**Kick-off: pneumatic mould carrier for foamed seat parts**

A seat-cushion plant is re-equipping its polyurethane foaming lines. It needs a carrier that holds a two-part clamshell mould, opens and shuts it by air, and clamps it while the foam cures. Dozens stand side by side on one moving line. We plan 120 a year, in batches of 30 to 40.

**Mould**
- Lower half 80 kg, upper half 90 kg, shut height 210 to 225 mm.
- Lower half: four M10 screws on 524 x 300 mm and two 10 H7 dowels 524 mm apart.
- Upper half: six M12 screws in three rows 160 mm apart, 300 mm across. The middle row is 25 mm from the dowels' centre, towards the opening side.
- Clamping thrust 23 kN, before the weight it lifts.

**Motion and duty**
- The upper half opens by at least 75 degrees, in 5 s or less.
- 40,000 cycles a year for ten years, among foam spills and release agent.

**Line**
- Four M16 bolts from below: two 150 mm apart at the hinge end, and two 400 mm apart, 940 mm further forward.
- Air at 6 bar, which can sag to 5, through a size 7.2 quick coupler.
- 24 V DC, 36 W at most. The line's controller gives the commands through one 26-pin connector.

**Room**
- Height 1,900 mm, width 900 mm with controls, length 1,700 mm including everything that swings.
- Mass 300 kg at most without the mould.

**Safety**
- Operators reach under the open half, so it must be locked there mechanically.
- If air or power fails, the upper half must not fall and a clamped mould must stay clamped.
- Each carrier has its own emergency stop to EN ISO 13850 and a lockable air shut-off.

# The design

## What the mould asks of the frame

x runs forward from the hinge end, and z is up from the floor.

- **Clamping.** The 23 kN acts 338 mm ahead of the hinge, and the latch holds 692 mm ahead of it. The latch takes 23 x 338 / 692 = 11.2 kN, or 5.6 kN per hook. Each hinge leg takes 5.9 kN.
- **Opening.** The upper half hangs 363 mm ahead of the hinge: 90 x 9.81 x 0.363 = 320 N m. I allow 150 N m for the lid's own weight, so the drive must give 470 N m, even at 5 bar.

## Three choices that set the layout

| Choice | Taken | Alternative | Why it loses |
|---|---|---|---|
| Clamp | Flat air bag under a rising platen | Lid cylinder presses the mould shut | 3,016 N x 303 / 338 mm gives only 2.7 kN |
| | | Piston cylinder under the platen | 23 kN at 6 bar needs a 221 mm bore. In the 35 mm between deck and platen, a 25 mm stroke leaves 10 mm for piston and caps |
| Lid drive | One 80 bore cylinder with 600 stroke, behind the hinge | Cylinder with 200 stroke close to the hinge | Its mean lever is 200 / 1.48 rad = 135 mm, so 470 N m takes 3.5 kN. At 5 bar a 100 bore has almost nothing over, and a 125 bore loads its mounts with 7.4 kN |
| Lid | Ladder of 40 x 80 x 4 tube | 20 mm plate, equally strong | 53 kg against about 25 kg, with a quarter of the stiffness |

The clamp force runs in a ring through lid, hooks, posts and base, so the line's bed carries none of it.

## Swinging 90 kg on a sagging air supply

The cylinder pulls the lid open through a tail behind the hinge. Its lever is shortest with the lid shut, at 303 mm. At 5 bar the rod side gives 2,356 N x 0.303 m = 714 N m against 470. A 63 bore would give 425 N m and stall.

Opening to 85 degrees uses 595 mm of the stroke, and the cylinder's cushion ends the swing. The 20 mm rod buckles at about 30 kN over the 735 mm between pins, against 3.0 kN of push.

The rod is anchored on an outrigger of 60 x 60 x 5 tube. Opening lifts its tip with up to 2.8 kN, 435 mm behind the base: 35 MPa in the two beams, even without help from the line's bolts.

## Hooks that cannot be drawn under load

Two hooks on one cross bar swing 18 degrees. A 50 bore cylinder gives 990 N x 122 mm = 121 N m to open them; they need about 20.

With the lid on its buffer, each jaw stands 5 mm below its catch. The clamp lifts the lid by that play, and a tooth 2.5 mm high enters a groove 4 mm deep. Released, the tooth passes 2.5 mm under the catch.

The weakest hook section is the 23 x 20 mm shank beside the catch: 12 MPa of pull and 72 MPa of bending. The 2 mm corner about doubles this to 170 MPa. S355 yields at 345 MPa, and its cut edge bears about 210 MPa for 400,000 cycles. The jaw bears on 16 x 20 mm with 18 MPa.

## Lid under clamp

Taken as one central load, the thrust bends the lid with 23,000 x 692 / 4 = 4.0 kN m. Two side tubes have a section modulus of 33,500 mm³, so the stress is 119 MPa in S235. At the 3 bar relief setting it is 178 MPa. Both stay under the 235 MPa yield point, but the welds' fatigue must be worked out before release.

## Platen: 25 mm of lift

Platen and mould pads are 230 mm apart, which leaves 5 mm over a 225 mm mould. A 210 mm mould needs 20 mm of lift plus the lid's rise, 23.9 mm at the front guide rods. The stop sleeves allow 25.

Four 25 mm rods run in bronze bushes bored 25.6. Under clamp the platen follows the lid's tilt, which takes 62 x 5 / 692 = 0.45 mm of the 0.6 mm play, so the four seats are reamed from one jig plate. Springs draw the platen down, and a proximity switch reports it there.

## Holding when air or power fails

- Piloted check valves sit on both lid cylinder ports and before the bag, so a burst hose upstream releases neither.
- With the lid open, a 20 mm bolt passes through a lug on one leg, 55 mm from the hinge. Against the cylinder's full push it carries 3,016 x 436 / 55 = 24 kN, or 38 MPa in double shear and about 250 MPa in bending between the cheeks. Quenched and tempered 42CrMo4 carries that, with a yield point of 750 MPa.
- The stop button works a safety relay, which cuts the valve coils and dumps the supply. Only a separate reset button restores them.

## Pieces at 120 a year

This volume pays for welding jigs, but not for casting or pressing tools. Pivot seats are reamed after welding, because welding moves them.

| Pieces | Material | Process | What it asks of the shape |
|---|---|---|---|
| Base, outrigger and lid tubes | S235 | Sawn, mitred, welded | Vents in closed tubes |
| Deck, posts, legs, ears, gussets | S235 plate | Laser, welded | Flat outlines |
| Tail, cross bar, leg backings | S235 flat | Sawn, welded | Stock sections |
| Hooks | S355 | Laser, reamed | One flat profile |
| Rod forks | S355 | Milled | Slot root with the cutter's radius |
| Trunnion block | S235 | Milled | Square block |
| Platen and rim | S235 | Laser or sawn, drilled | Countersunk screws, so the top stays flat |
| Pivot pins, safety bolt | 42CrMo4 | Turned; pins hardened and ground | Circlip grooves or a keeper slot |
| Guide rods | C45 | Turned bright bar | Spanner flats |
| Guide bushes; spring seats | Phosphor bronze; 11SMnPb30 | Turned | Seats have a hexagon |
| Return springs | Spring steel | Coiled | Closed ends |
| Bolt housing | Aluminium 6061-T6 | Milled | Square block |
| Valve board | FR4 | Etched, assembled | Plug-in terminals |

Cylinders, bag, valves, air units, composite bushes, switches, relay and enclosure are bought.

## Hoses, leads and controls

The valve island sits on the outrigger, close to the lid cylinder. Hoses rise to the tail in one free loop that goes slack as the lid opens. Most leads follow the far base rail and a conduit to the control box, which stands 35 mm clear of the lid's side. The lid's side play leaves 33, and the box's welded post can lean a few millimetres. A finger needs 25, which a box arm 10 mm shorter would miss by 2 mm even with the post upright.

## Assembly and service

1. Weld, ream and paint the base. Fit guide bushes, then spring seats and springs through the side windows, and screw in the rods from above.
2. Lay in the bag, fit the air units, and screw on the platen, which loads the springs.
3. Fit the safety bolt, then lid, latch and their cylinders.
4. Fit valves, box, hoses and leads. Set the stop foot, forks, cushions and switches at low pressure.

For service, four screws free the platen from its rods. Pins come out after their circlips or keepers.

## Check against the brief

- **Mould patterns, line bolts, air coupler and 26-pin connector:** met: 524 x 300 mm below, rows 160 mm apart above, bolts 150 and 400 mm apart over 940 mm, coupler size 7.2.
- **Mould height 210 to 225 mm:** 225 is met, with 5 mm over. 210 is to be tested under clamp: the stops leave 1.1 mm of lift at the front rods, and the lid's bending takes about 0.3 mm of it. The give of hooks and posts has to be added.
- **Thrust 23 kN:** missed at 2 bar, where the bag is rated at 23 kN and the springs take up to 1.2 kN. After weight and springs about 21 kN reaches the mould. The regulator must be set to about 2.1 bar. Thrust over the full lift is to be tested.
- **Opening 75 degrees:** met, 85.
- **Opening in 5 s:** 4 s planned, to be tested with a full mould at 5 bar.
- **Mould halves of 80 and 90 kg on air of 5 to 6 bar:** met, 714 N m against 470 at the worst angle.
- **36 W:** met. Nine 3 W coils and the relay take 29.5 W if all are on.
- **Height 1,900 mm:** met, about 1,685.
- **Width 900 mm:** met, 824 over the stop button.
- **Length 1,700 mm:** met, about 1,480 swept.
- **Mass 300 kg:** about 270 kg by estimate (base 113, lid with latch 72, platen with guides 56, the rest 26), which leaves 30 kg for a part-way lock; to be weighed with it.
- **Ten years at 40,000 cycles:** to be tested, bushes and the lid's welds first, once their wear and fatigue are calculated.
- **Foam spills and release agent:** not shown. The rims screen the bag, but covers for guides, pivots and valves are not in the model yet.
- **Locked open; lockable shut-off:** met, by the 20 mm bolt and a knob with a padlock hole.
- **Holding on failure:** missed for a lid that is part-way, which only trapped air holds. For the clamped mould, valves provided; leakage to be tested.
- **Emergency stop:** provided; to be tested with the line. Its performance level, at least PL c, is still to be calculated, and the model lacks the yellow background.

**Weak spots**
- The bolt locks only the fully open lid. Part-way, the check valves alone hold it, and the model has no mechanical lock there. Before release, one that holds the lid at any angle when the air is cut must be worked out, and tested with a full mould. On the cylinder's rod it must hold the weight, 470 / 0.303 = 1.6 kN, and the push of air trapped on the closing side, up to 3.0 kN: at least 4.6 kN together. With the lid open, less than 40 mm of rod stands clear of the trunnion block, so rod, anchor and lock have to be laid out together.
- The hook tooth's 2.5 mm clearance depends on a correctly set stop foot, and on how far the polyurethane buffer settles, which must be worked out.
- The lid cylinder's rod and stop tube are made to order, so a spare cylinder is delivered with every batch.

design.py (build123d, millimetres) builds the pieces and their assembly, and ends with product, the parts list, where each made piece names the folder of its shop programs. Its other words: bodies: what moves as one, the first standing still; joins: how the copies of a body hold; joints: a tree, each at 0 in the pose drawn; after: joints that move first; stops: copies that meet at the end of a range; loops: pins that close a linkage; springs: their two ends; cables: drawn only; order: each copy with the way it comes from, and how far; show: about six seconds of the product at work; carries: the load of its use; yearly: how many are made in a year; spec: the ratings, loads, sizes and flows of such a product; drives: what moves each axis; tools: tool points with their payload. Part 1 of 4:

FILE: design.py
"""Pneumatic clamshell mould carrier for polyurethane foam.

x runs from the outrigger (rear) to the latch (front)."""
import math
from types import SimpleNamespace as Sizes

from build123d import *


def sin(degrees):
    return math.sin(math.radians(degrees))


def cos(degrees):
    return math.cos(math.radians(degrees))


def tan(degrees):
    return math.tan(math.radians(degrees))


SIDES = (-1, 1)  # near and far, or rear and front
UP = (Align.CENTER, Align.CENTER, Align.MIN)
DOWN = (Align.CENTER, Align.CENTER, Align.MAX)
PX, NX, PY, NY, PZ, NZ = (1, 0, 0), (-1, 0, 0), (0, 1, 0), (0, -1, 0), (0, 0, 1), (0, 0, -1)
LEAD = 0.5  # lead-in chamfer of bores and pins
FLOAT, BUSH_LIP = 4, 1.5  # side play in the forks: takes up the scatter of plate, welds and paint, and lets the mould's leader pins centre the lid

# ---- Base
STAND_H, STAND_W, STAND_WALL = 100, 50, 6
REAR_STAND_L, FRONT_STAND_L, FRONT_STAND_X = 280, 500, 288
STAND_HOLE, STAND_HOLE_AT, REAR_BOLTS, FRONT_BOLTS = 18, 29, 150, 400  # four M16 come up from the line's bed into nuts in the channels
BASE_L, BASE_W = 600, 550
TUBE, TUBE_WALL, TUBE_R = 60, 4, 6
WINDOW_H = 90
MID_UPRIGHT_X = -120  # the deck's bearers lie here and opposite
DECK_T = 10
SILL_Z = STAND_H + TUBE
LINTEL_Z = SILL_Z + WINDOW_H
DECK_Z = LINTEL_Z + TUBE
DECK_TOP = DECK_Z + DECK_T
RAIL_X, RAIL_Y = (BASE_L - TUBE) / 2, (BASE_W - TUBE) / 2
BEARER_L = BASE_W - 2 * TUBE
VENT_D = 4  # lets the air out of a tube that is welded shut

# ---- Outrigger
TIP_X, SPLAY = -710, 24
BEAM_WALL = 5  # heavier than the base's, for the cylinder's full force at every stroke
TIP_MITRE = (90 - SPLAY) / 2
BEAM_L = (-BASE_L / 2 - TIP_X - TUBE / 2) / cos(SPLAY)
TIP_Y = BASE_W / 2 - TUBE / 2 / cos(SPLAY) - BEAM_L * sin(SPLAY)
FOOT_Z, FOOT_T, FOOT_OUT, FOOT_W, FOOT_TIP = 120, 8, 62, 160, 70
ANCHOR_T, ANCHOR_HALF, ANCHOR_CUT = 20, 30, 12
EARTH_L, EARTH_W, EARTH_T, EARTH_HOLE, EARTH_AT = 40, 30, 8, 9, 240  # takes the line's earth strap

# ---- Posts
BACKING_T, SHELF_W, SHELF_D, SHELF_T, SHELF_TOP = 8, 150, 75, 12, 235
GUSSET_T, GUSSET_TOP, GUSSET_TOE, GUSSET_LOW = 12, 70, 12, 110
POST_W = 60
POST_X = BASE_L / 2 + BACKING_T + POST_W / 2
HINGE_X, HINGE_Y, HINGE_Z = -POST_X, 147, 510
CHEEK_T, CHEEK_OVER, CHEEK_R = 20, 28, 8
SPACER_T, NEAR_SPACERS, FAR_SPACER = 20, (335, 420), 400
CATCH_Y, CATCH_TOP, CATCH_CHEEK_T, CATCH_GAP = 170, 500, 15, 32
CATCH_L, CATCH_T, CATCH_SPACER = 54, 20, 385
CATCH_X = POST_X + (CATCH_L - POST_W) / 2
TAB_L, TAB_T, TAB_GUSSET = 58, 10, 45
STOP_X, STOP_Y = 328, 112
BUFFER_D, BUFFER_H, BUFFER_STUD = 44, 12, 8

# ---- Lid
LID_REAR, LID_FRONT, LID_Z = -288, 322, 620
LID_TUBE_W, LID_TUBE_H = 40, 80
LID_X, LID_TOP = (LID_REAR + LID_FRONT) / 2, LID_Z + LID_TUBE_H
RUNGS_X = (-135, 25, 185)
RUNG_L, SPINE_L = BASE_W - 2 * LID_TUBE_W, RUNGS_X[2] - RUNGS_X[1] - LID_TUBE_W
LEG_W, LEG_T, LEG_R = 50, 20, 10
FORK_GAP = LEG_T + 2 * BUSH_LIP + FLOAT
LEG_BACKING_T = LID_REAR - HINGE_X - LEG_W / 2
PAD_W, PAD_T, REAR_PAD_L, REAR_PAD_X, FRONT_PAD_L = 135, 12, 120, -368, 45
FRONT_BACKING_T = 12
TAIL_W, TAIL_T, TAIL_Y, TAIL_END = 85, 25, 77.5, -65
PAD_Y = TAIL_Y + TAIL_T / 2 + PAD_W / 2
TRUNNION_X, TRUNNION_Z = -545, 910
TAIL_CHEEK_H, TAIL_CHEEK_OVER = 60, 28
TAIL_BAR_L, TAIL_UPRIGHT_L = TAIL_END - TRUNNION_X, TRUNNION_Z + TAIL_CHEEK_OVER - TAIL_CHEEK_H - LID_TOP - TAIL_W / 2
TAIL_FACE = TAIL_Y + TAIL_T / 2
KEEPER_L, KEEPER_W, KEEPER_T, KEEPER_R, KEEPER_PITCH, KEEPER_SLANT, KEEPER_PLAY = 38, 16, 4, 6, 24, 35, 0.2
KEEPER_FLAT, KEEPER_SCREW, M5_CLEAR = 7, 16, 5.5  # the pin's flat and the screws, from the pin's axis
KEEPER_SCREWS = [Rot(0, 0, -KEEPER_SLANT) * Pos(s * KEEPER_PITCH / 2, KEEPER_SCREW) for s in SIDES]
BOSS_D, BOSS_H, BOSS_TAP = 30, 40, 30  # carries the stop foot
LID_OPEN = 85

# ---- Mould: the lower half stands on two dowels and is screwed to the platen; the upper half, shut on it, is then screwed to six pads under the lid's rungs
MOULD_X, MOULD_Y, MOULD_THREAD, DOWEL_D = 262, 150, 10, 10
MOULD_SCREWS, DOWELS = [(sx * MOULD_X, sy * MOULD_Y) for sx in SIDES for sy in SIDES], [(s * MOULD_X, 0) for s in SIDES]
MOULD_PAD_L, MOULD_PAD_T, MOULD_PAD_THREAD = 60, 20, 12
MOULD_PADS = [(x, s * MOULD_Y) for x in RUNGS_X for s in SIDES]

# ---- Latch
LATCH_X, LATCH_Z, LATCH_OPEN = 367, 675, 18
EAR_T, EAR_R, EAR_GAPS = 10, 25, (25, 28)  # the near ears locate the latch, and its other hook floats between the far ones
HOOK_W, HOOK_T, HOOK_TOP, HOOK_LOW = 42, 20, 758, 430
HOOK_PLAY, HOOK_BARB, HOOK_LIP, HOOK_R = 3, 32, 6, 2
JAW_PLAY, TOOTH_L, TOOTH_H, GROOVE_W, GROOVE_H = 5, 8, 2.5, 16, 4  # the clamp lifts each hook's tooth into a groove of its catch
GROOVE_X = LATCH_X - HOOK_BARB + TOOTH_L + HOOK_PLAY - GROOVE_W / 2 - CATCH_X
CROSS_BAR_L, CROSS_BAR_T, CRANK_T, CRANK_R = 2 * CATCH_Y + HOOK_T, 20, 12, 14
EYE_X, EYE_Z, LATCH_TILT, LATCH_PINS = 120, 735, 15, 268
CRANK_X, CRANK_Z = EYE_X + LATCH_PINS * cos(LATCH_TILT), EYE_Z + LATCH_PINS * sin(LATCH_TILT)
EYE_W, EYE_REACH, EYE_FLANGE, EYE_R, EYE_GAP = 32, 26, 8, 12, 33
EYE_EAR_BACK, EYE_EAR_FRONT, EYE_EAR_OVER = 24, 13, 15

# ---- Main cylinder's mount
MAIN_LEAN, MAIN_PINS = 15, 735
ANCHOR_X, ANCHOR_Z = TRUNNION_X - MAIN_PINS * sin(MAIN_LEAN), TRUNNION_Z - MAIN_PINS * cos(MAIN_LEAN)
BLOCK_L, BLOCK_T, SPIGOT_PLAY = 100, 36, 0.2
BLOCK_W = 2 * TAIL_Y - TAIL_T - 2 * BUSH_LIP - FLOAT
TRUNNION_IN, TRUNNION_OUT = 47, 8  # the pin's ends, from the tail's outer face
M10_CLEAR, M10_CBORE, M10_SINK = 11, 18, 11

# ---- Safety bolt
BOLT_ARM, BOLT_D, BOLT_HOLE, BOLT_LUG_HOLE, BOLT_L = 55, 20, 20.5, 22, 67
BOLT_Z = HINGE_Z - BOLT_ARM
HOUSING_W, HOUSING_L, HOUSING_BORE, HOUSING_SEAT = 50, 74, 24, 16
HOUSING_Y = HINGE_Y - FORK_GAP / 2 - CHEEK_T
M6_CLEAR, M6_CBORE, HOUSING_SINK, ACCESS_D = 6.6, 11, 8, 11.5
BOLT_TAP, BOLT_NOSE, BOLT_FLATS, BOLT_FLATS_L = 22, 3, 17, 12

# ---- Platen
PLATEN_T, RIM_W, RIM_H, LIFT = 15, 20, 35, 25
PLATEN_Z = DECK_TOP + RIM_H
PLATEN_TOP = PLATEN_Z + PLATEN_T
RIM_SIDE_X, RIM_END_Y = (-216, -72, 72, 216), (-225, -75, 75, 225)
RIM_X, RIM_Y, END_RIM_L = (BASE_L - RIM_W) / 2, (BASE_W - RIM_W) / 2, BASE_W - 2 * RIM_W
RIM_SCREWS = [(x, s * RIM_Y) for s in SIDES for x in RIM_SIDE_X] + [(s * RIM_X, y) for s in SIDES for y in RIM_END_Y]
RIM_TAP, M6_CSK, M16_CLEAR, M16_CSK = 18, 13.5, 17.5, 34
GUIDE_X, GUIDE_Y = 205, 240
GUIDES = [(sx * GUIDE_X, sy * GUIDE_Y) for sy in SIDES for sx in SIDES]
ROD_D, ROD_THREAD, ROD_STUD, ROD_TAP, ROD_RELIEF, ROD_NECK = 25, 16, 22, 30, 4, 13
ROD_FLATS, ROD_FLATS_L = 22, 14  # screw the rod into its spring seat
GUIDE_HOLE, GUIDE_OD, GUIDE_BORE, DECK_HOLE = 32, 31.9, 25.6, 34  # the play takes up the scatter of four rods
FLANGE_D, FLANGE_T, SLEEVE_D, SLEEVE_BORE, SEAT_T, SEAT_HEX, SEAT_HEX_H = 44, 3, 31, 25.5, 4, 24, 14
SPRING_D, SPRING_WIRE, SPRING_COILS, SPRING_FREE, SPRING_L = 42, 4, 5, 68, 60  # round wire
SPRING_Z = LINTEL_Z - FLANGE_T - SPRING_L
GUIDE_ROD_L, SLEEVE_L = PLATEN_Z - SPRING_Z, SPRING_L - LIFT
BAG_L, BAG_W, BAG_R, BAG_WALL, NIPPLE_L, NIPPLE_HOLE = 400, 360, 60, 3, 22, 20

# ---- Switch that sees the platen down, and its flag
PROX_W, PROX_L, PROX_Y, PROX_GAP = 18, 36, 241, 2
PROX_PITCH, PROX_SCREWS_AT, PROX_TAP, M3_CLEAR = 11, 30, 6, 3.4
SWITCH_TAB_L, SWITCH_TAB_H, SWITCH_TAB_T = 24, 28, 4
FLAG_L, FLAG_OUT, FLAG_H, FLAG_T = 30, 20, 30, 4
FLAG_PITCH, FLAG_SCREWS_AT, FLAG_TAP, M4_CLEAR, M4_CSK = 16, 18, 10, 4.5, 9
FLAG_RISE = PROX_GAP + FLAG_SCREWS_AT - RIM_H / 2  # of its screws, over the rim's middle

# ---- Pins, bushes and circlips
PIN_PLAY, PIN_END, PIN_FLOAT, EAR_FLOAT, CHEEK_FLOAT = 0.05, 2.5, 1, 2, 3  # end float in a milled fork, between ears and between cheeks
CLIP_25 = Sizes(d=25, t=1.2, groove=23.9, slot=1.3, lug=4.4, b=3, hole=2, wide=4, gap=4.2)  # DIN 471
CLIP_20 = Sizes(d=20, t=1.2, groove=19, slot=1.3, lug=4, b=2.6, hole=2, wide=4, gap=3.6)
CLIP_12 = Sizes(d=12, t=1, groove=11.5, slot=1.1, lug=3.3, b=1.8, hole=1.7, wide=3.4, gap=3.3)
HINGE_BUSH = Sizes(d=25, od=28, length=11.5, flange=35)  # ISO 3547
LATCH_BUSH = Sizes(d=20, od=23, length=11.5, flange=30)
TRUNNION_BUSH = Sizes(d=20, od=23, length=21.5, flange=30)
ANCHOR_BUSH = Sizes(d=20, od=23, length=20, lead=1)
CRANK_BUSH = Sizes(d=12, od=14, length=12, lead=0.6)
MAIN_FORK = Sizes(pin=20, wide=46, deep=36, gap=ANCHOR_T + FLOAT, throat=42, root=8.5, body=52, end=72, neck=28)  # the slot's root has the mill's radius
LATCH_FORK = Sizes(pin=12, wide=32, deep=28, gap=CRANK_T + FLOAT, throat=22, root=5.5, body=30, end=45, neck=24)
FORK_THREAD, FORK_PITCH, FORK_BEVEL = 16, 1.5, 2
HINGE_PIN = Sizes(clip=CLIP_25, grip=FORK_GAP + 2 * CHEEK_T + CHEEK_FLOAT)
PIVOT_PIN, LONG_PIN = (Sizes(clip=CLIP_20, grip=gap + 2 * EAR_T + EAR_FLOAT) for gap in EAR_GAPS)
EYE_PIN = Sizes(clip=CLIP_12, grip=EYE_GAP + 2 * EAR_T + EAR_FLOAT)
CRANK_PIN = Sizes(clip=CLIP_12, grip=LATCH_FORK.wide + PIN_FLOAT)

# ---- Tie-rod cylinders: caps and mounting of the SC series, rod threads to ISO 4395, ports to ISO 228
# The rods' lengths, and the main cylinder's 20 rod and stop tube, are made to order.
# shoulder: cap to the rod's shoulder, drawn in; out: stroke as drawn; adjust: free thread behind the lock nut, to set the fork either way
G14, G38 = Sizes(d=13.16, pitch=1.337, deep=10), Sizes(d=16.66, pitch=1.337, deep=12)
MAIN = Sizes(bore=80, wall=3.5, stroke=600, body=765, cap=28, square=94, pitch=70, bolt=10, rod=20, thread=FORK_THREAD, lead=FORK_PITCH, stud=32, nut=8, spigot=47, nose=30, port=G38, piston=40,
             out=596, adjust=4)
MAIN.shoulder = MAIN_PINS + BLOCK_T / 2 - MAIN_FORK.end - MAIN.nut - MAIN.adjust - MAIN.out
LATCH = Sizes(bore=50, wall=2.5, stroke=40, body=133, cap=26, square=62, pitch=48, bolt=6, rod=20, thread=FORK_THREAD, lead=FORK_PITCH, stud=30, nut=8, spigot=38, nose=10, port=G14, piston=30,
              out=39.9, adjust=3)
LATCH.shoulder = LATCH_PINS - EYE_REACH - LATCH.body - LATCH_FORK.end - LATCH.nut - LATCH.adjust - LATCH.out
LOCK = Sizes(bore=40, wall=2.5, stroke=40, body=133, cap=26, square=50, pitch=37, bolt=6, rod=16, thread=12, lead=1.25, stud=24, nut=6, spigot=32, nose=14, port=G14, piston=30, out=0, shoulder=20)
REGISTER, MOUNT_DEPTH, SEAL_W, SEAL_ROOM, SQUEEZE = 3, 16, 5, 1.5, 0.6
BIG_THROTTLE = Sizes(port=G38, hose=10, hexagon=21, collar=5, banjo=18, reach=32, knob=37)
SMALL_THROTTLE = Sizes(port=G14, hose=8, hexagon=17, collar=4, banjo=15, reach=26, knob=32)
PILOT_TUBE, PILOT_BOSS, PILOT_SIDE, PILOT_REACH = 4, 9, 12, 22  # the pilot ports of the check valves
REED_L, REED_W, REED_CLAMP = 28, 8, 12

# ---- Valves
MANIFOLD_AT, MANIFOLD_L, MANIFOLD_W, MANIFOLD_H, EXHAUST_Y = 160, 116, 60, 26, 21
MANIFOLD_SCREWS = [(6, -10.5), (MANIFOLD_L - 6, 10.5)]
VALVE_L, VALVE_T, VALVE_H, VALVE_PITCH, OUTLET_Y = 67, 22, 35, 23, 11.25
VALVES_X = [MANIFOLD_L / 2 + VALVE_PITCH * (k - 1.5) for k in range(4)]  # lid, latch, safety bolt, air bag
PILOT_L, COIL_L, PLUG_H = 14, 36, 24
FITTING_THREAD = 7
BIG_FITTING = Sizes(hose=10, hexagon=17, body=16.8, h=21, collar=3, orifice=7.5)
SMALL_FITTING = Sizes(hose=8, hexagon=16, body=13.8, h=18.5, collar=2.5, orifice=6)
PILOT_FITTING = Sizes(hose=PILOT_TUBE, hexagon=16, body=9.8, h=14.5, collar=2.2, orifice=3)
ELBOW = Sizes(hexagon=16, body=18, h=16.5, reach=27, socket=21, orifice=7)
BAG_ELBOW_DROP, BRANCH_H, BRANCH_PORT, BRANCH_TURN = 28, 20, 6, 40

# ---- Air units on the far top rail
AIR_PLATE_L, AIR_PLATE_W, AIR_PLATE_T, SERVICE_X, BAG_ROW_X = 140, 48, 8, 230, -69
MODULE, MODULE_PITCH, JOINER, DUMP_L, NIPPLE_GAP = 40, 30, 8, 66, 6
SERVICE = Sizes(size=(2 * (MODULE + JOINER) + DUMP_L, MODULE, MODULE), ports=(PX, NX))
SHUT_OFF_X, DUMP_X = (MODULE - SERVICE.size[0]) / 2, (SERVICE.size[0] - DUMP_L) / 2
FILTER_X = SHUT_OFF_X + MODULE + JOINER
REGULATOR = Sizes(size=(MODULE, MODULE, MODULE), ports=(PX, NX), x=-SHUT_OFF_X)
EXHAUST = Sizes(size=(30, MODULE, 30), ports=(PX, NX, NY))
CHECK = Sizes(size=(34, 30, 30), ports=(PX, NX))
DISTRIBUTOR = Sizes(size=(MODULE, MODULE, MODULE), ports=(PX, NX, PY, NY, PZ))
BAG_ROW = [REGULATOR, EXHAUST, CHECK, DISTRIBUTOR]  # as the air flows
for before, after in zip(BAG_ROW, BAG_ROW[1:]):
    after.x = before.x - (before.size[0] + after.size[0]) / 2 - NIPPLE_GAP
AIR_SCREWS = [(s * (REGULATOR.x - MODULE_PITCH / 2), s * MODULE_PITCH / 2) for s in SIDES]

# ---- Control box
BOX_X, BOX_Y, BOX_Z = 85, 410, 502  # the lid swings past at 35: 25 for a finger, the rest for side play and a leaning post
BOX_D, BOX_W, BOX_H, BOX_WALL, DOOR_RIM = 90, 200, 240, 2, 14
MAST, MAST_WALL, MAST_R, MAST_X, MAST_Y, MAST_Z, ARM_Z = 40, 3, 4, 100, 385, 250, 280
BOX_SEAT_L, BOX_SEAT_W, BOX_SEAT_T, BOX_PITCH, GLAND_NOTCH = 80, 94, 8, (62, 76), (33, 44)
BOX_ARM_L, BOX_POST_L = MAST_Y - MAST / 2 - BASE_W / 2, BOX_Z - BOX_SEAT_T - MAST_Z
BUTTON_Y, ESTOP_Z, BUTTON_D, BUTTON_HOLE = 345, 700, 22, 22.3
RESET_Y, RESET_Z, SOCKET_AT, SOCKET_D = 420, 715, (70, 470), 28
CONDUIT_X, CONDUIT_D, CONDUIT_BORE, CONDUIT_L, GLAND_D, GLAND_SEAT = 60, 25, 19, 290, 25, 10
CONDUIT_Z = BOX_Z - GLAND_SEAT - CONDUIT_L
BOARD_L, BOARD_W, BOARD_T, BOARD_PITCH, BOARD_HOLE, BOARD_POST = 140, 110, 1.6, (130, 100), 3.2, 8
BOARD_Y, BOARD_Z = 433, 615
BOARD_X = BOX_X + BOX_D / 2 - BOX_WALL - BOARD_POST
RELAY_L, RELAY_W, RELAY_H, RELAY_STEP, RELAY_LEDGE, RELAY_POLE = 90, 35, 60, 15, 40, 5
RELAY_Y, RELAY_Z, RELAY_PITCH, RELAY_LUG = 350, 600, 104, 2
HEADER_PITCH, HEADER_W, HEADER_H, TERMINAL_W, TERMINAL_H = 3.81, 7.2, 9.2, 11.1, 19.5
BANK, BANKS_X, POWER_X, COILS_Y, SENSORS_Y, LINE_Y = 5, 16, -54, 5, -10, 47  # each field plug has a bank of five channels
CHANNELS = 2 * BANK
BANK_X = [BANKS_X + s * (BANK + 1) * HEADER_PITCH for s in SIDES]
HEADERS = {"supply": (POWER_X + HEADER_PITCH / 2, 36), "relay": (POWER_X + HEADER_PITCH, COILS_Y),
           "commands": (BANKS_X + HEADER_PITCH / 2, LINE_Y), "signals": (BANKS_X + HEADER_PITCH / 2, -LINE_Y),
           "coils 1": (BANK_X[0], COILS_Y), "coils 2": (BANK_X[1], COILS_Y), "sensors 1": (BANK_X[0], SENSORS_Y), "sensors 2": (BANK_X[1], SENSORS_Y)}
TERMINALS = {"Power terminal": (2, ("supply",)), "Relay terminal": (3, ("relay",)), "Line terminal": (CHANNELS + 2, ("commands", "signals")),
             "Field terminal": (2 * BANK, ("coils 1", "coils 2", "sensors 1", "sensors 2"))}

# ---- Cable ties: w, h and r are the member's section; out and half are the room of the bundle beside it
TIE_W, TIE_T, TIE_HEAD = 4.8, 1.3, (5.6, 8, 7.9)
TAIL_TIE = Sizes(w=TAIL_T, h=TAIL_W, r=0, out=9, half=18, places=(-400, -200))
RAIL_TIE = Sizes(w=TUBE, h=TUBE, r=TUBE_R, out=19, half=10, places=(-170, -20))
POST_TIE = Sizes(w=MAST, h=MAST, r=MAST_R, out=MAST_X - CONDUIT_X + (CONDUIT_D - MAST) / 2, half=9.5, places=(330, 448))
LOOP_TIE = Sizes(d=24, at=(-564, 154, 430), way=(-0.3, -0.08, 0.95))  # round the hoses that rise to the tail
HOSE_TIE = Sizes(d=16, at=(-460, 145, 351), way=(0.3, -0.45, 0.85))  # round the safety bolt's two hoses


# ---------------------------------------------------------------- shapes that several pieces share
def sawn(w, h, start, end, wall=0, r=0, mitres=(0, 0)):
    """Bar or tube along X, w wide and h high, with each end mitred in plan."""
    first, last = (tan(m) * w for m in mitres)
    with BuildPart() as bar:
        with BuildSketch(Plane.YZ.offset(start - w)):
            if wall:
                RectangleRounded(w, h, r)
                RectangleRounded(w - 2 * wall, h - 2 * wall, r - wall, mode=Mode.SUBTRACT)
            else:
                Rectangle(w, h)
        extrude(amount=end - start + 2 * w)
        with BuildSketch():
            Polygon((start - first, -w), (end - last, -w), (end + last, w), (start + first, w), align=None)
        extrude(amount=h, both=True, mode=Mode.INTERSECT)
    return bar.part


def vented(tube, x=0, h=TUBE):
    """With a vent in its underside, at x."""
    with BuildPart() as part:
        add(tube)
        with Locations(Location((x, 0, -h / 2), (180, 0, 0))):
            Hole(VENT_D / 2, h / 2)
    return part.part


def mitred_rail(w, h, length):
    """One side of a mitred frame; its outer face is -y."""
    half = (length - w) / 2
    return sawn(w, h, -half, half, TUBE_WALL, TUBE_R, (45, -45))


def channel(length, bolts):
    """Stands on its flange at -y."""
    with BuildPart() as stand:
        with BuildSketch(Plane.YZ):
            Rectangle(STAND_H, STAND_W, align=(Align.CENTER, Align.MIN))
            with Locations((0, STAND_WALL)):
                Rectangle(STAND_H - 2 * STAND_WALL, STAND_W, align=(Align.CENTER, Align.MIN), mode=Mode.SUBTRACT)
        extrude(amount=length / 2, both=True)
        with Locations(*[Location((s * bolts / 2, -STAND_H / 2, STAND_HOLE_AT), (90, 0, 0)) for s in SIDES]):
            Hole(STAND_HOLE / 2, STAND_WALL)
    return stand.part


def plate(length, width, thickness, r=0):
    with BuildPart() as flat:
        with BuildSketch():
            RectangleRounded(length, width, r) if r else Rectangle(length, width)
        extrude(amount=thickness)
    return flat.part


def gusset(top, height, toe, thickness):
    """Hangs from y = 0, against x = 0."""
    with BuildPart() as web:
        with BuildSketch():
            Polygon((0, 0), (0, -height), (toe, -height), (top, -toe / 2), (top, 0), align=None)
        extrude(amount=thickness)
    return web.part


def turned(*profile):
    """Solid of revolution about Z, from (diameter, z) corners."""
    with BuildPart() as solid:
        with BuildSketch(Plane.XZ):
            Polygon(*[(d / 2, z) for d, z in profile], align=None)
        revolve(axis=Axis.Z)
    return solid.part


def seat(d, thickness):
    """The room of a reamed through hole, with a lead-in at both mouths."""
    return turned((0, 0), (d + 2 * LEAD, 0), (d, LEAD), (d, thickness - LEAD), (d + 2 * LEAD, thickness), (0, thickness))


def blind_thread(d, pitch, depth):
    """The room of a tapped blind hole, from z = 0 downward: thread, core hole and drill point."""
    core, floor = d - pitch, depth + 3 * pitch
    return turned((0, 0), (0, -floor - core / 2 / tan(59)), (core, -floor), (core, -depth), (d, -depth), (d, 0))


def flats(across, z, length):
    """The room of two spanner flats, from z upward."""
    with BuildPart() as room:
        with Locations(*[(s * across, 0, z) for s in SIDES]):
            Box(across, 2 * across, length, align=UP)
    return room.part


def hexagon(across, z, height):
    with BuildPart() as nut:
        with BuildSketch(Plane.XY.offset(z)):
            RegularPolygon(across / 2, 6, major_radius=False)
        extrude(amount=height)
    return nut.part


# ---------------------------------------------------------------- base weldment
def make_base_side_rail():
    return mitred_rail(TUBE, TUBE, BASE_L)


def make_base_top_rail():
    with BuildPart() as rail:
        add(mitred_rail(TUBE, TUBE, BASE_L))
        with Locations(*[(s * GUIDE_X, RAIL_Y - GUIDE_Y) for s in SIDES]):
            Hole(GUIDE_HOLE / 2)
    return rail.part


def make_base_end_rail():
    return vented(mitred_rail(TUBE, TUBE, BASE_W))


def make_base_upright():
    return vented(sawn(TUBE, TUBE, 0, WINDOW_H, TUBE_WALL, TUBE_R), WINDOW_H / 2)


def make_deck_bearer():
    return vented(sawn(TUBE, TUBE, -BEARER_L / 2, BEARER_L / 2, TUBE_WALL, TUBE_R))


def make_deck():
    with BuildPart() as deck:
        add(plate(BASE_L, BASE_W, DECK_T, 2))
        with Locations(*GUIDES):
            Hole(DECK_HOLE / 2)
        Hole(NIPPLE_HOLE / 2)
    return deck.part


def make_outrigger_beam():
    return sawn(TUBE, TUBE, 0, BEAM_L, BEAM_WALL, TUBE_R, (-TIP_MITRE, SPLAY))


def make_valve_beam():
    """Its two tapped holes also vent the outrigger."""
    with BuildPart() as beam:
        add(make_outrigger_beam())
        with Locations(*[(MANIFOLD_AT + x, y, TUBE / 2) for x, y in MANIFOLD_SCREWS]):
            Hole(4 / 2, 2 * BEAM_WALL)  # M4
    return beam.part


def make_outrigger_tip():
    return sawn(TUBE, TUBE, -TIP_Y, TIP_Y, BEAM_WALL, TUBE_R, (TIP_MITRE, -TIP_MITRE))


def make_rear_stand():
    return channel(REAR_STAND_L, REAR_BOLTS)


def make_front_stand():
    return channel(FRONT_STAND_L, FRONT_BOLTS)


def make_anchor_foot():
    with BuildPart() as foot:
        with BuildSketch():
            Polygon((0, -FOOT_W / 2), (0, FOOT_W / 2), (-FOOT_OUT, FOOT_TIP / 2), (-FOOT_OUT, -FOOT_TIP / 2), align=None)
        extrude(amount=FOOT_T)
    return foot.part


def make_anchor_lug():
    """Stands on the anchor foot and laps over the outrigger's tip; the origin is the pin."""
    low, step, face = FOOT_Z + FOOT_T - ANCHOR_Z, SILL_Z - ANCHOR_Z, TIP_X - ANCHOR_X
    half, cut = ANCHOR_HALF, ANCHOR_HALF - ANCHOR_CUT
    with BuildPart() as lug:
        with BuildSketch():
            Polygon((-half, low), (face, low), (face, step), (face + ANCHOR_CUT, step), (face + ANCHOR_CUT, 0), (cut, half), (-cut, half), (-half, cut), align=None)
        extrude(amount=ANCHOR_T)
        add(seat(ANCHOR_BUSH.od, ANCHOR_T), mode=Mode.SUBTRACT)
    return lug.part


def make_earth_tab():
    with BuildPart() as tab:
        with BuildSketch() as outline:
            Rectangle(EARTH_W, EARTH_L)
            fillet(outline.vertices().group_by(Axis.Y)[0], EARTH_W / 4)
            Circle(EARTH_HOLE / 2, mode=Mode.SUBTRACT)
        extrude(amount=EARTH_T)
    return tab.part


def make_air_plate():
    with BuildPart() as pad:
        add(plate(AIR_PLATE_L, AIR_PLATE_W, AIR_PLATE_T, 4))
        with Locations(*AIR_SCREWS):
            Hole(4 / 2)  # M4
    return pad.part


def make_switch_tab():
    with BuildPart() as tab:
        add(plate(SWITCH_TAB_L, SWITCH_TAB_H, SWITCH_TAB_T))
        with GridLocations(PROX_PITCH, 0, 2, 1):
            Hole(M3_CLEAR / 2)
    return tab.part


def make_post_backing():
    return plate(SHELF_W, DECK_Z - SHELF_TOP, BACKING_T)


def make_shelf():
    with BuildPart() as shelf:
        with BuildSketch() as outline:
            Rectangle(SHELF_D, SHELF_W, align=(Align.MIN, Align.CENTER))
            fillet(outline.vertices().group_by(Axis.X)[-1], 4)
        extrude(amount=SHELF_T)
    return shelf.part


def make_long_gusset():
    return gusset(GUSSET_TOP, SHELF_TOP - SHELF_T - GUSSET_LOW, GUSSET_TOE, GUSSET_T)


def make_short_gusset():
    return gusset(GUSSET_TOP, SHELF_TOP - SHELF_T - SILL_Z, 2 * GUSSET_TOE, GUSSET_T)


def make_hinge_cheek():
    """The origin is the hinge."""
    with BuildPart() as cheek:
        with BuildSketch() as outline:
            with Locations((0, CHEEK_OVER)):
                Rectangle(POST_W, HINGE_Z + CHEEK_OVER - SHELF_TOP, align=(Align.CENTER, Align.MAX))
            fillet(outline.vertices().group_by(Axis.Y)[-1], CHEEK_R)
        extrude(amount=CHEEK_T)
        add(seat(CLIP_25.d, CHEEK_T), mode=Mode.SUBTRACT)
    return cheek.part


def make_bolt_cheek():
    """Inner cheek of the far post: guides the safety bolt and carries its cylinder."""
    with BuildPart() as cheek:
        add(make_hinge_cheek())
        with Locations((0, -BOLT_ARM, 0)):
            add(seat(BOLT_HOLE, CHEEK_T), mode=Mode.SUBTRACT)
        with Locations((0, -BOLT_ARM, CHEEK_T)):
            with GridLocations(LOCK.pitch, LOCK.pitch, 2, 2):
                CounterBoreHole(M6_CLEAR / 2, M6_CBORE / 2, HOUSING_SINK)
    return cheek.part


def make_access_cheek():
    """Outer cheek of the far post: takes the bolt's tip and lets the four screws through."""
    with BuildPart() as cheek:
        add(make_hinge_cheek())
        with Locations((0, -BOLT_ARM, 0)):
            add(seat(BOLT_HOLE, CHEEK_T), mode=Mode.SUBTRACT)
            with GridLocations(LOCK.pitch, LOCK.pitch, 2, 2):
                Hole(ACCESS_D / 2)
    return cheek.part


def make_hinge_spacer():
    return plate(POST_W, FORK_GAP, SPACER_T)


def make_catch_cheek():
    return plate(POST_W, CATCH_TOP - SHELF_TOP, CATCH_CHEEK_T)


def make_catch_block():
    return plate(CATCH_L, CATCH_GAP, CATCH_T)


def make_catch():
    with BuildPart() as catch:
        add(make_catch_block())
        with Locations((GROOVE_X, 0, 0)):
            Box(GROOVE_W, CATCH_GAP, GROOVE_H, align=UP, mode=Mode.SUBTRACT)
    return catch.part


def make_stop_tab():
    """The origin is the buffer's stud; the post stands at +y."""
    post = CATCH_Y - CATCH_GAP / 2 - CATCH_CHEEK_T - STOP_Y
    half = STOP_X - (POST_X - POST_W / 2)
    with BuildPart() as tab:
        with BuildSketch() as outline:
            with Locations((0, post)):
                Rectangle(2 * half, TAB_L, align=(Align.CENTER, Align.MAX))
            fillet(outline.vertices().group_by(Axis.Y)[0], 5)
            Circle(BUFFER_STUD / 2, mode=Mode.SUBTRACT)  # M8
        extrude(amount=TAB_T)
    return tab.part


def make_tab_gusset():
    return gusset(TAB_GUSSET, TAB_GUSSET, TAB_T, TAB_T)


def make_box_arm():
    return vented(sawn(MAST, MAST, 0, BOX_ARM_L, MAST_WALL, MAST_R), BOX_ARM_L / 2, MAST)


def make_box_post():
    return sawn(MAST, MAST, 0, BOX_POST_L, MAST_WALL, MAST_R)


def make_box_seat():
    with BuildPart() as top:
        with BuildSketch() as outline:
            Rectangle(BOX_SEAT_L, BOX_SEAT_W)
            with Locations((-BOX_SEAT_L / 2, 0)):
                Rectangle(*GLAND_NOTCH, align=(Align.MIN, Align.CENTER), mode=Mode.SUBTRACT)
            fillet(outline.vertices(), 5)
        extrude(amount=BOX_SEAT_T)
        with GridLocations(*BOX_PITCH, 2, 2):
            Hole(M6_CLEAR / 2)
    return top.part


# ---------------------------------------------------------------- lid weldment
def make_lid_side():
    return mitred_rail(LID_TUBE_W, LID_TUBE_H, LID_FRONT - LID_REAR)


def make_lid_end():
    return vented(mitred_rail(LID_TUBE_W, LID_TUBE_H, BASE_W), h=LID_TUBE_H)


def make_lid_rung():
    return vented(sawn(LID_TUBE_W, LID_TUBE_H, -RUNG_L / 2, RUNG_L / 2, TUBE_WALL, TUBE_R), h=LID_TUBE_H)


def make_lid_spine():
    return vented(sawn(LID_TUBE_H, LID_TUBE_H, 0, SPINE_L, TUBE_WALL, TUBE_R), SPINE_L / 2, LID_TUBE_H)


def make_mould_pad():
    with BuildPart() as pad:
        add(plate(MOULD_PAD_L, LID_TUBE_W, MOULD_PAD_T))
        Hole(MOULD_PAD_THREAD / 2)  # M12
    return pad.part


def make_tail_bar():
    return sawn(TAIL_W, TAIL_T, 0, TAIL_BAR_L, mitres=(45, 0))


def make_tail_upright():
    return sawn(TAIL_W, TAIL_T, 0, TAIL_UPRIGHT_L, mitres=(-45, 0))


def make_tail_cheek():
    """The origin is the trunnion's axis."""
    with BuildPart() as cheek:
        with Locations((0, TAIL_CHEEK_OVER, 0)):
            Box(TAIL_W, TAIL_CHEEK_H, TAIL_T, align=(Align.CENTER, Align.MAX, Align.MIN))
        add(seat(TRUNNION_BUSH.d, TAIL_T), mode=Mode.SUBTRACT)
        with Locations(*KEEPER_SCREWS):
            Hole(5 / 2)  # M5
    return cheek.part


def make_leg():
    """The origin is the hinge."""
    with BuildPart() as leg:
        with BuildSketch():
            Rectangle(LEG_W, LID_TOP - HINGE_Z, align=(Align.CENTER, Align.MIN))
            Circle(LEG_W / 2)
        extrude(amount=LEG_T)
        add(seat(HINGE_BUSH.od, LEG_T), mode=Mode.SUBTRACT)
    return leg.part


BOLT_LUG = (-BOLT_ARM * sin(LID_OPEN), -BOLT_ARM * cos(LID_OPEN))  # comes in line with the bolt when the lid is open


def make_lock_leg():
    with BuildPart() as leg:
        with BuildSketch() as outline:
            Rectangle(LEG_W, LID_TOP - HINGE_Z, align=(Align.CENTER, Align.MIN))
            SlotCenterPoint((BOLT_LUG[0] / 2, BOLT_LUG[1] / 2), BOLT_LUG, LEG_W)
            fillet(outline.vertices().sort_by_distance((-LEG_W / 2, LEG_W / 2, 0))[0], LEG_R)  # the lug's root
        extrude(amount=LEG_T)
        add(seat(HINGE_BUSH.od, LEG_T), mode=Mode.SUBTRACT)
        with Locations(BOLT_LUG):
            add(seat(BOLT_LUG_HOLE, LEG_T), mode=Mode.SUBTRACT)
    return leg.part


def make_leg_backing():
    return sawn(LID_TUBE_H, LEG_BACKING_T, -PAD_W / 2, PAD_W / 2)


def make_rear_pad():
    return plate(REAR_PAD_L, PAD_W, PAD_T, 2)


def make_front_backing():
    return plate(PAD_W, LID_TUBE_H, FRONT_BACKING_T)


def make_front_pad():
    return plate(FRONT_PAD_L, PAD_W, PAD_T, 2)


def make_latch_ear():
    """The origin is the latch's pivot."""
    with BuildPart() as ear:
        with BuildSketch() as outline:
            with Locations((EAR_R, 0)):
                Rectangle(LATCH_X + EAR_R - LID_FRONT - FRONT_BACKING_T, 2 * EAR_R, align=(Align.MAX, Align.CENTER))
            fillet(outline.vertices().group_by(Axis.X)[-1], 6)
        extrude(amount=EAR_T)
        add(seat(CLIP_20.d, EAR_T), mode=Mode.SUBTRACT)
    return ear.part


def make_cylinder_ear():
    with BuildPart() as ear:
        with BuildSketch() as outline:
            with Locations((EYE_EAR_FRONT, EYE_EAR_OVER)):
                Rectangle(EYE_EAR_BACK + EYE_EAR_FRONT, EYE_Z + EYE_EAR_OVER - LID_TOP, align=(Align.MAX, Align.MAX))
            fillet(outline.vertices().group_by(Axis.Y)[-1], 5)
        extrude(amount=EAR_T)
        add(seat(CLIP_12.d, EAR_T), mode=Mode.SUBTRACT)
    return ear.part


def make_stop_boss():
    with BuildPart() as boss:
        Cylinder(BOSS_D / 2, BOSS_H, align=UP)
        add(blind_thread(12, 1.75, BOSS_TAP), rotation=(180, 0, 0), mode=Mode.SUBTRACT)
    return boss.part


# ---------------------------------------------------------------- latch weldment
def make_hook():
    """The origin is the pivot. Its tooth passes under the catch only while the lid lies on its buffer, so a loaded hook can't be drawn."""
    half, low = HOOK_W / 2, HOOK_LOW - LATCH_Z
    back, tooth = CATCH_X + CATCH_L / 2 + HOOK_PLAY - LATCH_X, TOOTH_L - HOOK_BARB
    jaw, lip = CATCH_TOP - CATCH_T - JAW_PLAY - LATCH_Z, CATCH_TOP + HOOK_LIP - LATCH_Z
    with BuildPart() as hook:
        with BuildSketch() as outline:
            Polygon((half, low), (half, HOOK_TOP - LATCH_Z), (-half, HOOK_TOP - LATCH_Z), (-half, lip), (back, lip), (back, jaw),
                    (tooth, jaw), (tooth, jaw + TOOTH_H), (-HOOK_BARB, jaw + TOOTH_H), (-HOOK_BARB, (jaw + low) / 2), (back, low), align=None)
            fillet(outline.vertices().filter_by(lambda v: v.Y < 0 and not math.isclose(v.X, tooth)), HOOK_R)
        extrude(amount=HOOK_T)
        add(seat(LATCH_BUSH.od, HOOK_T), mode=Mode.SUBTRACT)
    return hook.part


def make_cross_bar():
    return sawn(HOOK_W, CROSS_BAR_T, -CROSS_BAR_L / 2, CROSS_BAR_L / 2)


def make_crank():
    """The origin is the fork's pin."""
    low = HOOK_TOP + CROSS_BAR_T - CRANK_Z
    with BuildPart() as crank:
        with BuildSketch():
            Circle(CRANK_R)
            Polygon((-CRANK_R, 0), (-CRANK_R, low), (LATCH_X + HOOK_W / 2 - CRANK_X, low), (CRANK_R, 0), align=None)
        extrude(amount=CRANK_T)
        add(seat(CRANK_BUSH.od, CRANK_T), mode=Mode.SUBTRACT)
    return crank.part


# ---------------------------------------------------------------- machined pieces
def make_trunnion_block():
    """The cylinder's cap lies on z = 0, and the pins run along X."""
    with BuildPart() as block:
        Box(BLOCK_W, BLOCK_L, BLOCK_T, align=UP)
        add(seat(MAIN.spigot + SPIGOT_PLAY, BLOCK_T), mode=Mode.SUBTRACT)
        with Locations((0, 0, BLOCK_T)):
            with GridLocations(MAIN.pitch, MAIN.pitch, 2, 2):
                CounterBoreHole(M10_CLEAR / 2, M10_CBORE / 2, M10_SINK)
        with Locations(Location((-BLOCK_W / 2, 0, BLOCK_T / 2), (0, 90, 0))):
            add(seat(TRUNNION_BUSH.od, BLOCK_W), mode=Mode.SUBTRACT)
    return block.part


def make_trunnion_pin():
    """z = 0 is the tail's outer face; the keeper drops into the slot at +y."""
    with BuildPart() as pin:
        with Locations((0, 0, TRUNNION_OUT)):
            Cylinder((TRUNNION_BUSH.d - PIN_PLAY) / 2, TRUNNION_IN + TRUNNION_OUT, align=DOWN)
        chamfer(pin.edges().filter_by(GeomType.CIRCLE), LEAD)
        with Locations((0, KEEPER_FLAT, KEEPER_T / 2)):
            Box(TRUNNION_BUSH.d, TRUNNION_BUSH.d, KEEPER_T + KEEPER_PLAY, align=(Align.CENTER, Align.MIN, Align.CENTER), mode=Mode.SUBTRACT)
    return pin.part


def make_keeper():
    """The origin is the pin's axis."""
    with BuildPart() as keeper:
        with BuildSketch():
            with Locations((0, KEEPER_FLAT + KEEPER_PLAY + KEEPER_W / 2)):
                RectangleRounded(KEEPER_L, KEEPER_W, KEEPER_R)
            with Locations(*[(s * KEEPER_PITCH / 2, KEEPER_SCREW) for s in SIDES]):
                Circle(M5_CLEAR / 2, mode=Mode.SUBTRACT)
        extrude(amount=KEEPER_T)
    return keeper.part


def make_bolt_housing():
    """The cylinder's cap lies on z = 0."""
    with BuildPart() as housing:
        Box(HOUSING_W, HOUSING_W, HOUSING_L, align=UP)
        Hole(HOUSING_BORE / 2)
        add(turned((0, 0), (LOCK.spigot + SPIGOT_PLAY + 2 * LEAD, 0), (LOCK.spigot + SPIGOT_PLAY, LEAD), (LOCK.spigot + SPIGOT_PLAY, HOUSING_SEAT), (0, HOUSING_SEAT)), mode=Mode.SUBTRACT)
        with GridLocations(LOCK.pitch, LOCK.pitch, 2, 2):
            Hole(M6_CLEAR / 2)
    return housing.part


def make_safety_bolt():
    with BuildPart() as bolt:
        add(turned((0, 0), (BOLT_D - 2 * LEAD, 0), (BOLT_D, LEAD), (BOLT_D, BOLT_L - BOLT_NOSE), (BOLT_D - BOLT_NOSE, BOLT_L), (0, BOLT_L)))
        add(blind_thread(LOCK.thread, LOCK.lead, BOLT_TAP), rotation=(180, 0, 0), mode=Mode.SUBTRACT)
        add(flats(BOLT_FLATS, 0, BOLT_FLATS_L), mode=Mode.SUBTRACT)
    return bolt.part


def rod_fork(f):
    """The origin is its pin, which runs along X; the rod comes from -z."""
    with BuildPart() as fork:
        with BuildSketch(Plane.YZ):
            Circle(f.deep / 2)
            Rectangle(f.deep, f.body, align=(Align.CENTER, Align.MAX))
        extrude(amount=f.wide / 2, both=True)
        chamfer(fork.faces().sort_by(Axis.Z)[0].edges().filter_by(Axis.Y), FORK_BEVEL)
        with Locations((0, 0, -f.end)):
            Cylinder(f.neck / 2, f.end - f.body, align=UP)
            Cylinder(FORK_THREAD / 2, f.end - f.throat + f.root, align=UP, mode=Mode.SUBTRACT)
        with Locations(Location((-f.wide / 2, 0, 0), (0, 90, 0))):
            add(seat(f.pin, f.wide), mode=Mode.SUBTRACT)
        with BuildSketch(Plane.XZ):
            RectangleRounded(f.gap, 2 * f.throat, f.root)
        extrude(amount=f.deep, both=True, mode=Mode.SUBTRACT)
    return fork.part


def make_main_fork():
    return rod_fork(MAIN_FORK)


def make_latch_fork():
    return rod_fork(LATCH_FORK)


def pin_half(pin):
    return pin.grip / 2 + pin.clip.slot + PIN_END


def grooved_pin(pin):
    d, half = pin.clip.d - PIN_PLAY, pin_half(pin)
    with BuildPart() as shaft:
        Cylinder(d / 2, 2 * half)
        chamfer(shaft.edges().filter_by(GeomType.CIRCLE), LEAD)
        with BuildSketch(Plane.XZ):
            with Locations(*[(pin.clip.groove / 2, s * (pin.grip + pin.clip.slot) / 2) for s in SIDES]):
                Rectangle(d, pin.clip.slot, align=(Align.MIN, Align.CENTER))
        revolve(axis=Axis.Z, mode=Mode.SUBTRACT)
    return shaft.part


def make_hinge_pin():
    return grooved_pin(HINGE_PIN)


def make_pivot_pin():
    return grooved_pin(PIVOT_PIN)


def make_long_pivot_pin():
    return grooved_pin(LONG_PIN)


def make_eye_pin():
    return grooved_pin(EYE_PIN)


def make_crank_pin():
    return grooved_pin(CRANK_PIN)


# ---------------------------------------------------------------- platen and its guides
def make_platen():
    with BuildPart() as platen:
        add(plate(BASE_L, BASE_W, PLATEN_T, 1))
        with Locations(*[(x, y, PLATEN_T) for x, y in GUIDES]):
            CounterSinkHole(M16_CLEAR / 2, M16_CSK / 2, counter_sink_angle=90)
        with Locations(*[(x, y, PLATEN_T) for x, y in RIM_SCREWS]):
            CounterSinkHole(M6_CLEAR / 2, M6_CSK / 2, counter_sink_angle=90)
        with Locations(*MOULD_SCREWS):
            Hole(MOULD_THREAD / 2)  # M10
        with Locations(*DOWELS):
            add(seat(DOWEL_D, PLATEN_T), mode=Mode.SUBTRACT)
    return platen.part


def rim_bar(length, screws):
    with BuildPart() as bar:
        Box(length, RIM_W, RIM_H)
        with Locations(*[(x, 0, RIM_H / 2) for x in screws]):
            add(blind_thread(6, 1, RIM_TAP), mode=Mode.SUBTRACT)
    return bar.part


def make_side_rim():
    return rim_bar(BASE_L, RIM_SIDE_X)


def make_end_rim():
    """Both are tapped for the flag; the front one turns these holes inward."""
    with BuildPart() as bar:
        add(rim_bar(END_RIM_L, RIM_END_Y))
        with Locations(*[Location((PROX_Y + s * FLAG_PITCH / 2, RIM_W / 2, FLAG_RISE), (-90, 0, 0)) for s in SIDES]):
            add(blind_thread(4, 0.7, FLAG_TAP), mode=Mode.SUBTRACT)
    return bar.part


def make_platen_flag():
    """An angle along X, with its corner at the origin."""
    with BuildPart() as flag:
        with BuildSketch(Plane.YZ):
            Rectangle(FLAG_OUT, FLAG_T, align=(Align.MIN, Align.MIN))
            Rectangle(FLAG_T, FLAG_H, align=(Align.MIN, Align.MIN))
        extrude(amount=FLAG_L / 2, both=True)
        with Locations(*[Location((s * FLAG_PITCH / 2, FLAG_T, FLAG_SCREWS_AT), (-90, 0, 0)) for s in SIDES]):
            CounterSinkHole(M4_CLEAR / 2, M4_CSK / 2, counter_sink_angle=90)
    return flag.part


def make_guide_rod():
    """The shoulder is z = 0: an M16 stud below, an M16 hole at the top."""
    with BuildPart() as rod:
        add(turned((0, -ROD_STUD), (ROD_NECK, -ROD_STUD), (ROD_THREAD, (ROD_THREAD - ROD_NECK) / 2 - ROD_STUD), (ROD_THREAD, -ROD_RELIEF), (ROD_NECK, -ROD_RELIEF), (ROD_NECK, 0), (ROD_D - 2 * LEAD, 0), (ROD_D, LEAD),
                   (ROD_D, GUIDE_ROD_L - LEAD), (ROD_D - 2 * LEAD, GUIDE_ROD_L), (0, GUIDE_ROD_L)))
        with Locations((0, 0, GUIDE_ROD_L)):
            add(blind_thread(ROD_THREAD, 2, ROD_TAP), mode=Mode.SUBTRACT)
        add(flats(ROD_FLATS, GUIDE_ROD_L - ROD_FLATS_L, ROD_FLATS_L), mode=Mode.SUBTRACT)
    return rod.part


def make_guide_bush():
    """Its flange lies under the top rail and seats the spring."""
    return turned((GUIDE_BORE + 2 * LEAD, -FLANGE_T), (FLANGE_D, -FLANGE_T), (FLANGE_D, 0), (GUIDE_OD, 0), (GUIDE_OD, TUBE - LEAD), (GUIDE_OD - 2 * LEAD, TUBE),
                  (GUIDE_BORE + 2 * LEAD, TUBE), (GUIDE_BORE, TUBE - LEAD), (GUIDE_BORE, LEAD - FLANGE_T))


def make_spring_seat():
    """The guide rod's nut. Its sleeve meets the guide bush at full lift, and a spanner reaches its hexagon through the window."""
    with BuildPart() as nut:
        add(turned((0, -SEAT_T), (FLANGE_D, -SEAT_T), (FLANGE_D, 0), (SLEEVE_D, 0), (SLEEVE_D, SLEEVE_L - LEAD), (SLEEVE_D - 2 * LEAD, SLEEVE_L),
                   (SLEEVE_BORE + 2 * LEAD, SLEEVE_L), (SLEEVE_BORE, SLEEVE_L - LEAD), (SLEEVE_BORE, 0), (0, 0)))
        add(hexagon(SEAT_HEX, -SEAT_T - SEAT_HEX_H, SEAT_HEX_H))
        Hole(ROD_THREAD / 2)  # M16
    return nut.part


def make_return_spring():
    with BuildPart() as spring:
        Cylinder(SPRING_D / 2, SPRING_L, align=UP)
        Hole(SPRING_D / 2 - SPRING_WIRE)
    return spring.part


def make_valve_board():
    with BuildPart() as board:
        add(plate(BOARD_L, BOARD_W, BOARD_T))
        with GridLocations(*BOARD_PITCH, 2, 2):
            Hole(BOARD_HOLE / 2)
    return board.part

# ---------------------------------------------------------------- bought: cylinders (front face on z = 0, rod to +z, ports to +y)
def end_cap(c, front):
    """Its outer face is z = 0 and the barrel lies below."""
    with BuildPart() as cap:
        with BuildSketch():
            RectangleRounded(c.square, c.square, c.square / 14)
            with GridLocations(c.pitch, c.pitch, 2, 2):
                Circle(c.bolt / 2, mode=Mode.SUBTRACT)
        extrude(amount=-c.cap)
        Cylinder(c.bore / 2, c.cap + REGISTER, align=DOWN)
        with Locations((0, 0, -c.cap / 4)):
            Cylinder(c.rod / 2 + 4, c.cap, align=DOWN, mode=Mode.SUBTRACT)  # cushion chamber
        if front:
            add(turned((0, 0), (c.spigot, 0), (c.spigot, c.nose - 1), (c.spigot - 2, c.nose), (0, c.nose)))
            Hole(c.rod / 2 + 0.05)
            with Locations((0, 0, c.nose - 2)):
                Cylinder(c.rod / 2 + 4, SEAL_W, align=DOWN, mode=Mode.SUBTRACT)  # groove of the rod seal
        with Locations(Location((0, c.square / 2, -c.cap / 2), (-90, 0, 0))):
            Cylinder(c.port.d / 2, c.port.deep, align=DOWN, mode=Mode.SUBTRACT)
            Cylinder(c.port.d / 4, c.square / 2, align=DOWN, mode=Mode.SUBTRACT)
        with Locations(Location((c.square / 4, c.square / 2, -c.cap / 2), (-90, 0, 0))):
            Cylinder(3, 2, align=DOWN, mode=Mode.SUBTRACT)  # cushion needle, sunk
            with Locations((0, 0, -0.5)):
                Cylinder(2, 1.5, align=DOWN)
    return cap.part


def barrel(c):
    return turned((c.bore, -c.cap), (c.bore, c.cap - c.body), (c.bore + 2 * c.wall, c.cap - c.body), (c.bore + 2 * c.wall, -c.cap))


def tie_rod(c):
    return turned((0, -MOUNT_DEPTH), (0, MOUNT_DEPTH - c.body), (c.bolt, MOUNT_DEPTH - c.body), (c.bolt, -MOUNT_DEPTH))


def piston_z(c):
    return c.cap + REGISTER - c.body


def seals_z(c):
    return piston_z(c) + 3, piston_z(c) + c.piston - 3 - SEAL_W


def piston_rod(c):
    """Drawn in. A stop tube on the piston meets the front cap, and a cushion spear enters each cap."""
    low, stop, tip = piston_z(c), -c.cap - REGISTER - c.stroke, c.shoulder + c.stud
    with BuildPart() as rod:
        add(turned((0, low - 12), (c.rod + 4, low - 12), (c.rod + 7, low), (c.bore - 0.2, low), (c.bore - 0.2, low + c.piston), (c.rod + 16, low + c.piston), (c.rod + 16, stop), (c.rod + 7, stop),
                   (c.rod + 4, stop + 12), (c.rod, stop + 12), (c.rod, c.shoulder), (c.thread, c.shoulder), (c.thread, tip - 1), (c.thread - 2, tip), (0, tip)))
        with Locations(*[(0, 0, z) for z in seals_z(c)]):
            add(turned((c.bore - 8, 0), (c.bore + 2, 0), (c.bore + 2, SEAL_W), (c.bore - 8, SEAL_W)), mode=Mode.SUBTRACT)
        with Locations(*[(s * (c.rod - 1.5), 0, c.shoulder) for s in SIDES]):
            Box(c.rod, c.rod, 5, align=DOWN, mode=Mode.SUBTRACT)  # spanner flats
    return rod.part


def seal_ring(inner, outer, z):
    """As moulded, in the middle of a groove that starts at z."""
    low, high = z + SEAL_ROOM / 2, z + SEAL_W - SEAL_ROOM / 2
    return turned((inner, low), (outer, low), (outer, high), (inner, high))


def piston_seal(c):
    return seal_ring(c.bore - 8, c.bore + 2 * SQUEEZE, 0)


def rod_seal(c):
    return seal_ring(c.rod - 2 * SQUEEZE, c.rod + 8, c.nose - 2 - SEAL_W)


def make_rear_eye():
    """The latch cylinder's swivel mount; the origin is its pin."""
    with BuildPart() as eye:
        with BuildSketch(Plane.XY.offset(EYE_REACH)):
            RectangleRounded(LATCH.square, LATCH.square, LATCH.square / 14)
            with GridLocations(LATCH.pitch, LATCH.pitch, 2, 2):
                Circle(M6_CLEAR / 2, mode=Mode.SUBTRACT)
        extrude(amount=-EYE_FLANGE)
        with BuildSketch(Plane.YZ):
            Circle(EYE_R)
            Rectangle(2 * EYE_R, EYE_REACH, align=(Align.CENTER, Align.MIN))
            Circle(CLIP_12.d / 2, mode=Mode.SUBTRACT)
        extrude(amount=EYE_W / 2, both=True)
    return eye.part


def throttle(t):
    """Speed controller: screws in along -z, and takes its hose from +x."""
    top = t.collar + t.banjo
    with BuildPart() as valve:
        add(turned((0, 2 - t.port.deep), (t.port.d, 2 - t.port.deep), (t.port.d, 0), (t.hexagon, 0), (t.hexagon, top - 1), (t.hexagon - 2, top), (5, top), (5, t.knob - 6), (11, t.knob - 6), (11, t.knob), (0, t.knob)))
        add(hexagon(t.hexagon + 0.2, 0, t.collar))
        add(hexagon(10, top, 3))
        with Locations(Location((t.reach, 0, t.collar + t.banjo / 2), (0, 90, 0))):
            Cylinder(t.hose / 2 + 3, t.reach, align=DOWN)
            Cylinder(t.hose / 2 + 0.1, 15, align=DOWN, mode=Mode.SUBTRACT)
            Cylinder(2.5, t.reach, align=DOWN, mode=Mode.SUBTRACT)
        with Locations((0, 0, top - 3)):
            Cylinder(3, top + t.port.deep, align=DOWN, mode=Mode.SUBTRACT)
    return valve.part


def pilot_boss(length):
    """Push-in port of a pilot tube; its mouth is z = 0."""
    return turned((0, -length), (PILOT_BOSS, -length), (PILOT_BOSS, 0), (PILOT_TUBE + 0.2, 0), (PILOT_TUBE + 0.2, -12), (0, -12))


def make_check_throttle():
    """Speed controller with a piloted check valve, which shuts the air in until the other hose has pressure or its button is pressed."""
    t = BIG_THROTTLE
    with BuildPart() as valve:
        add(throttle(t))
        with Locations(Location((PILOT_REACH, -PILOT_SIDE, t.collar + t.banjo / 2), (0, 90, 0))):
            add(pilot_boss(PILOT_REACH + 4))
        with Locations(Location((2 - t.hexagon / 2, 0, t.collar + t.banjo / 2), (0, -90, 0))):
            Cylinder(3.5, 6, align=UP)  # release button
    return valve.part


def make_platen_switch():
    """Looks up from z = 0, and is screwed on by its +y side."""
    with BuildPart() as switch:
        Box(PROX_W, PROX_W, PROX_L, align=DOWN)
        fillet(switch.edges().filter_by(Axis.Z), 1)
        with Locations(*[Location((s * PROX_PITCH / 2, PROX_W / 2, -PROX_SCREWS_AT), (-90, 0, 0)) for s in SIDES]):
            Hole(3 / 2, PROX_TAP)  # M3
    return switch.part


def reed_switch(c):
    """Clamps on a tie rod that runs along Z; the barrel lies toward -x."""
    r = c.bolt / 2
    with BuildPart() as switch:
        with Locations((-r / 2, 0, 0)):
            Box(1.5 * r + 4, 2 * r + 6, REED_CLAMP, align=(Align.MIN, Align.CENTER, Align.CENTER))
        with Locations((-r, r + 3, 0)):
            Box(REED_W, REED_W, REED_L, align=(Align.MIN, Align.MIN, Align.CENTER))
        Hole(r)
        Box(c.bolt, c.bolt, REED_L, align=(Align.MAX, Align.CENTER, Align.CENTER), mode=Mode.SUBTRACT)
    return switch.part


# ---------------------------------------------------------------- bought: air bag, valves and fittings
def make_bag_base():
    """The bag's lower half with its G1/4 nipple."""
    with BuildPart() as bag:
        with BuildSketch():
            RectangleRounded(BAG_L, BAG_W, BAG_R)
        extrude(amount=RIM_H - 2)
        fillet(bag.edges().group_by(Axis.Z)[0], BAG_WALL)
        with BuildSketch(Plane.XY.offset(BAG_WALL)):
            RectangleRounded(BAG_L - 2 * BAG_WALL, BAG_W - 2 * BAG_WALL, BAG_R - BAG_WALL)
        extrude(amount=RIM_H, mode=Mode.SUBTRACT)
        Cylinder(G14.d / 2, NIPPLE_L, align=DOWN)
        Hole(4)
    return bag.part


def make_bag_top():
    inset = BAG_WALL + 0.1
    with BuildPart() as bag:
        with BuildSketch():
            RectangleRounded(BAG_L - 2 * inset, BAG_W - 2 * inset, BAG_R - inset)
        extrude(amount=BAG_WALL - RIM_H)
        fillet(bag.edges().group_by(Axis.Z)[-1], BAG_WALL)
        with BuildSketch(Plane.XY.offset(-BAG_WALL)):
            RectangleRounded(BAG_L - 2 * (inset + BAG_WALL), BAG_W - 2 * (inset + BAG_WALL), BAG_R - inset - BAG_WALL)
        extrude(amount=-RIM_H, mode=Mode.SUBTRACT)
    return bag.part


def mouth(block, way, x=0):
    """Place of a port on one face of an air unit; an elbow in it points down."""
    middle = Vector(*(size * part / 2 for size, part in zip(block.size, way)))
    return Location(Plane(middle + Vector(x, 0, 0), x_dir=PX if way[1] else NY, z_dir=way))
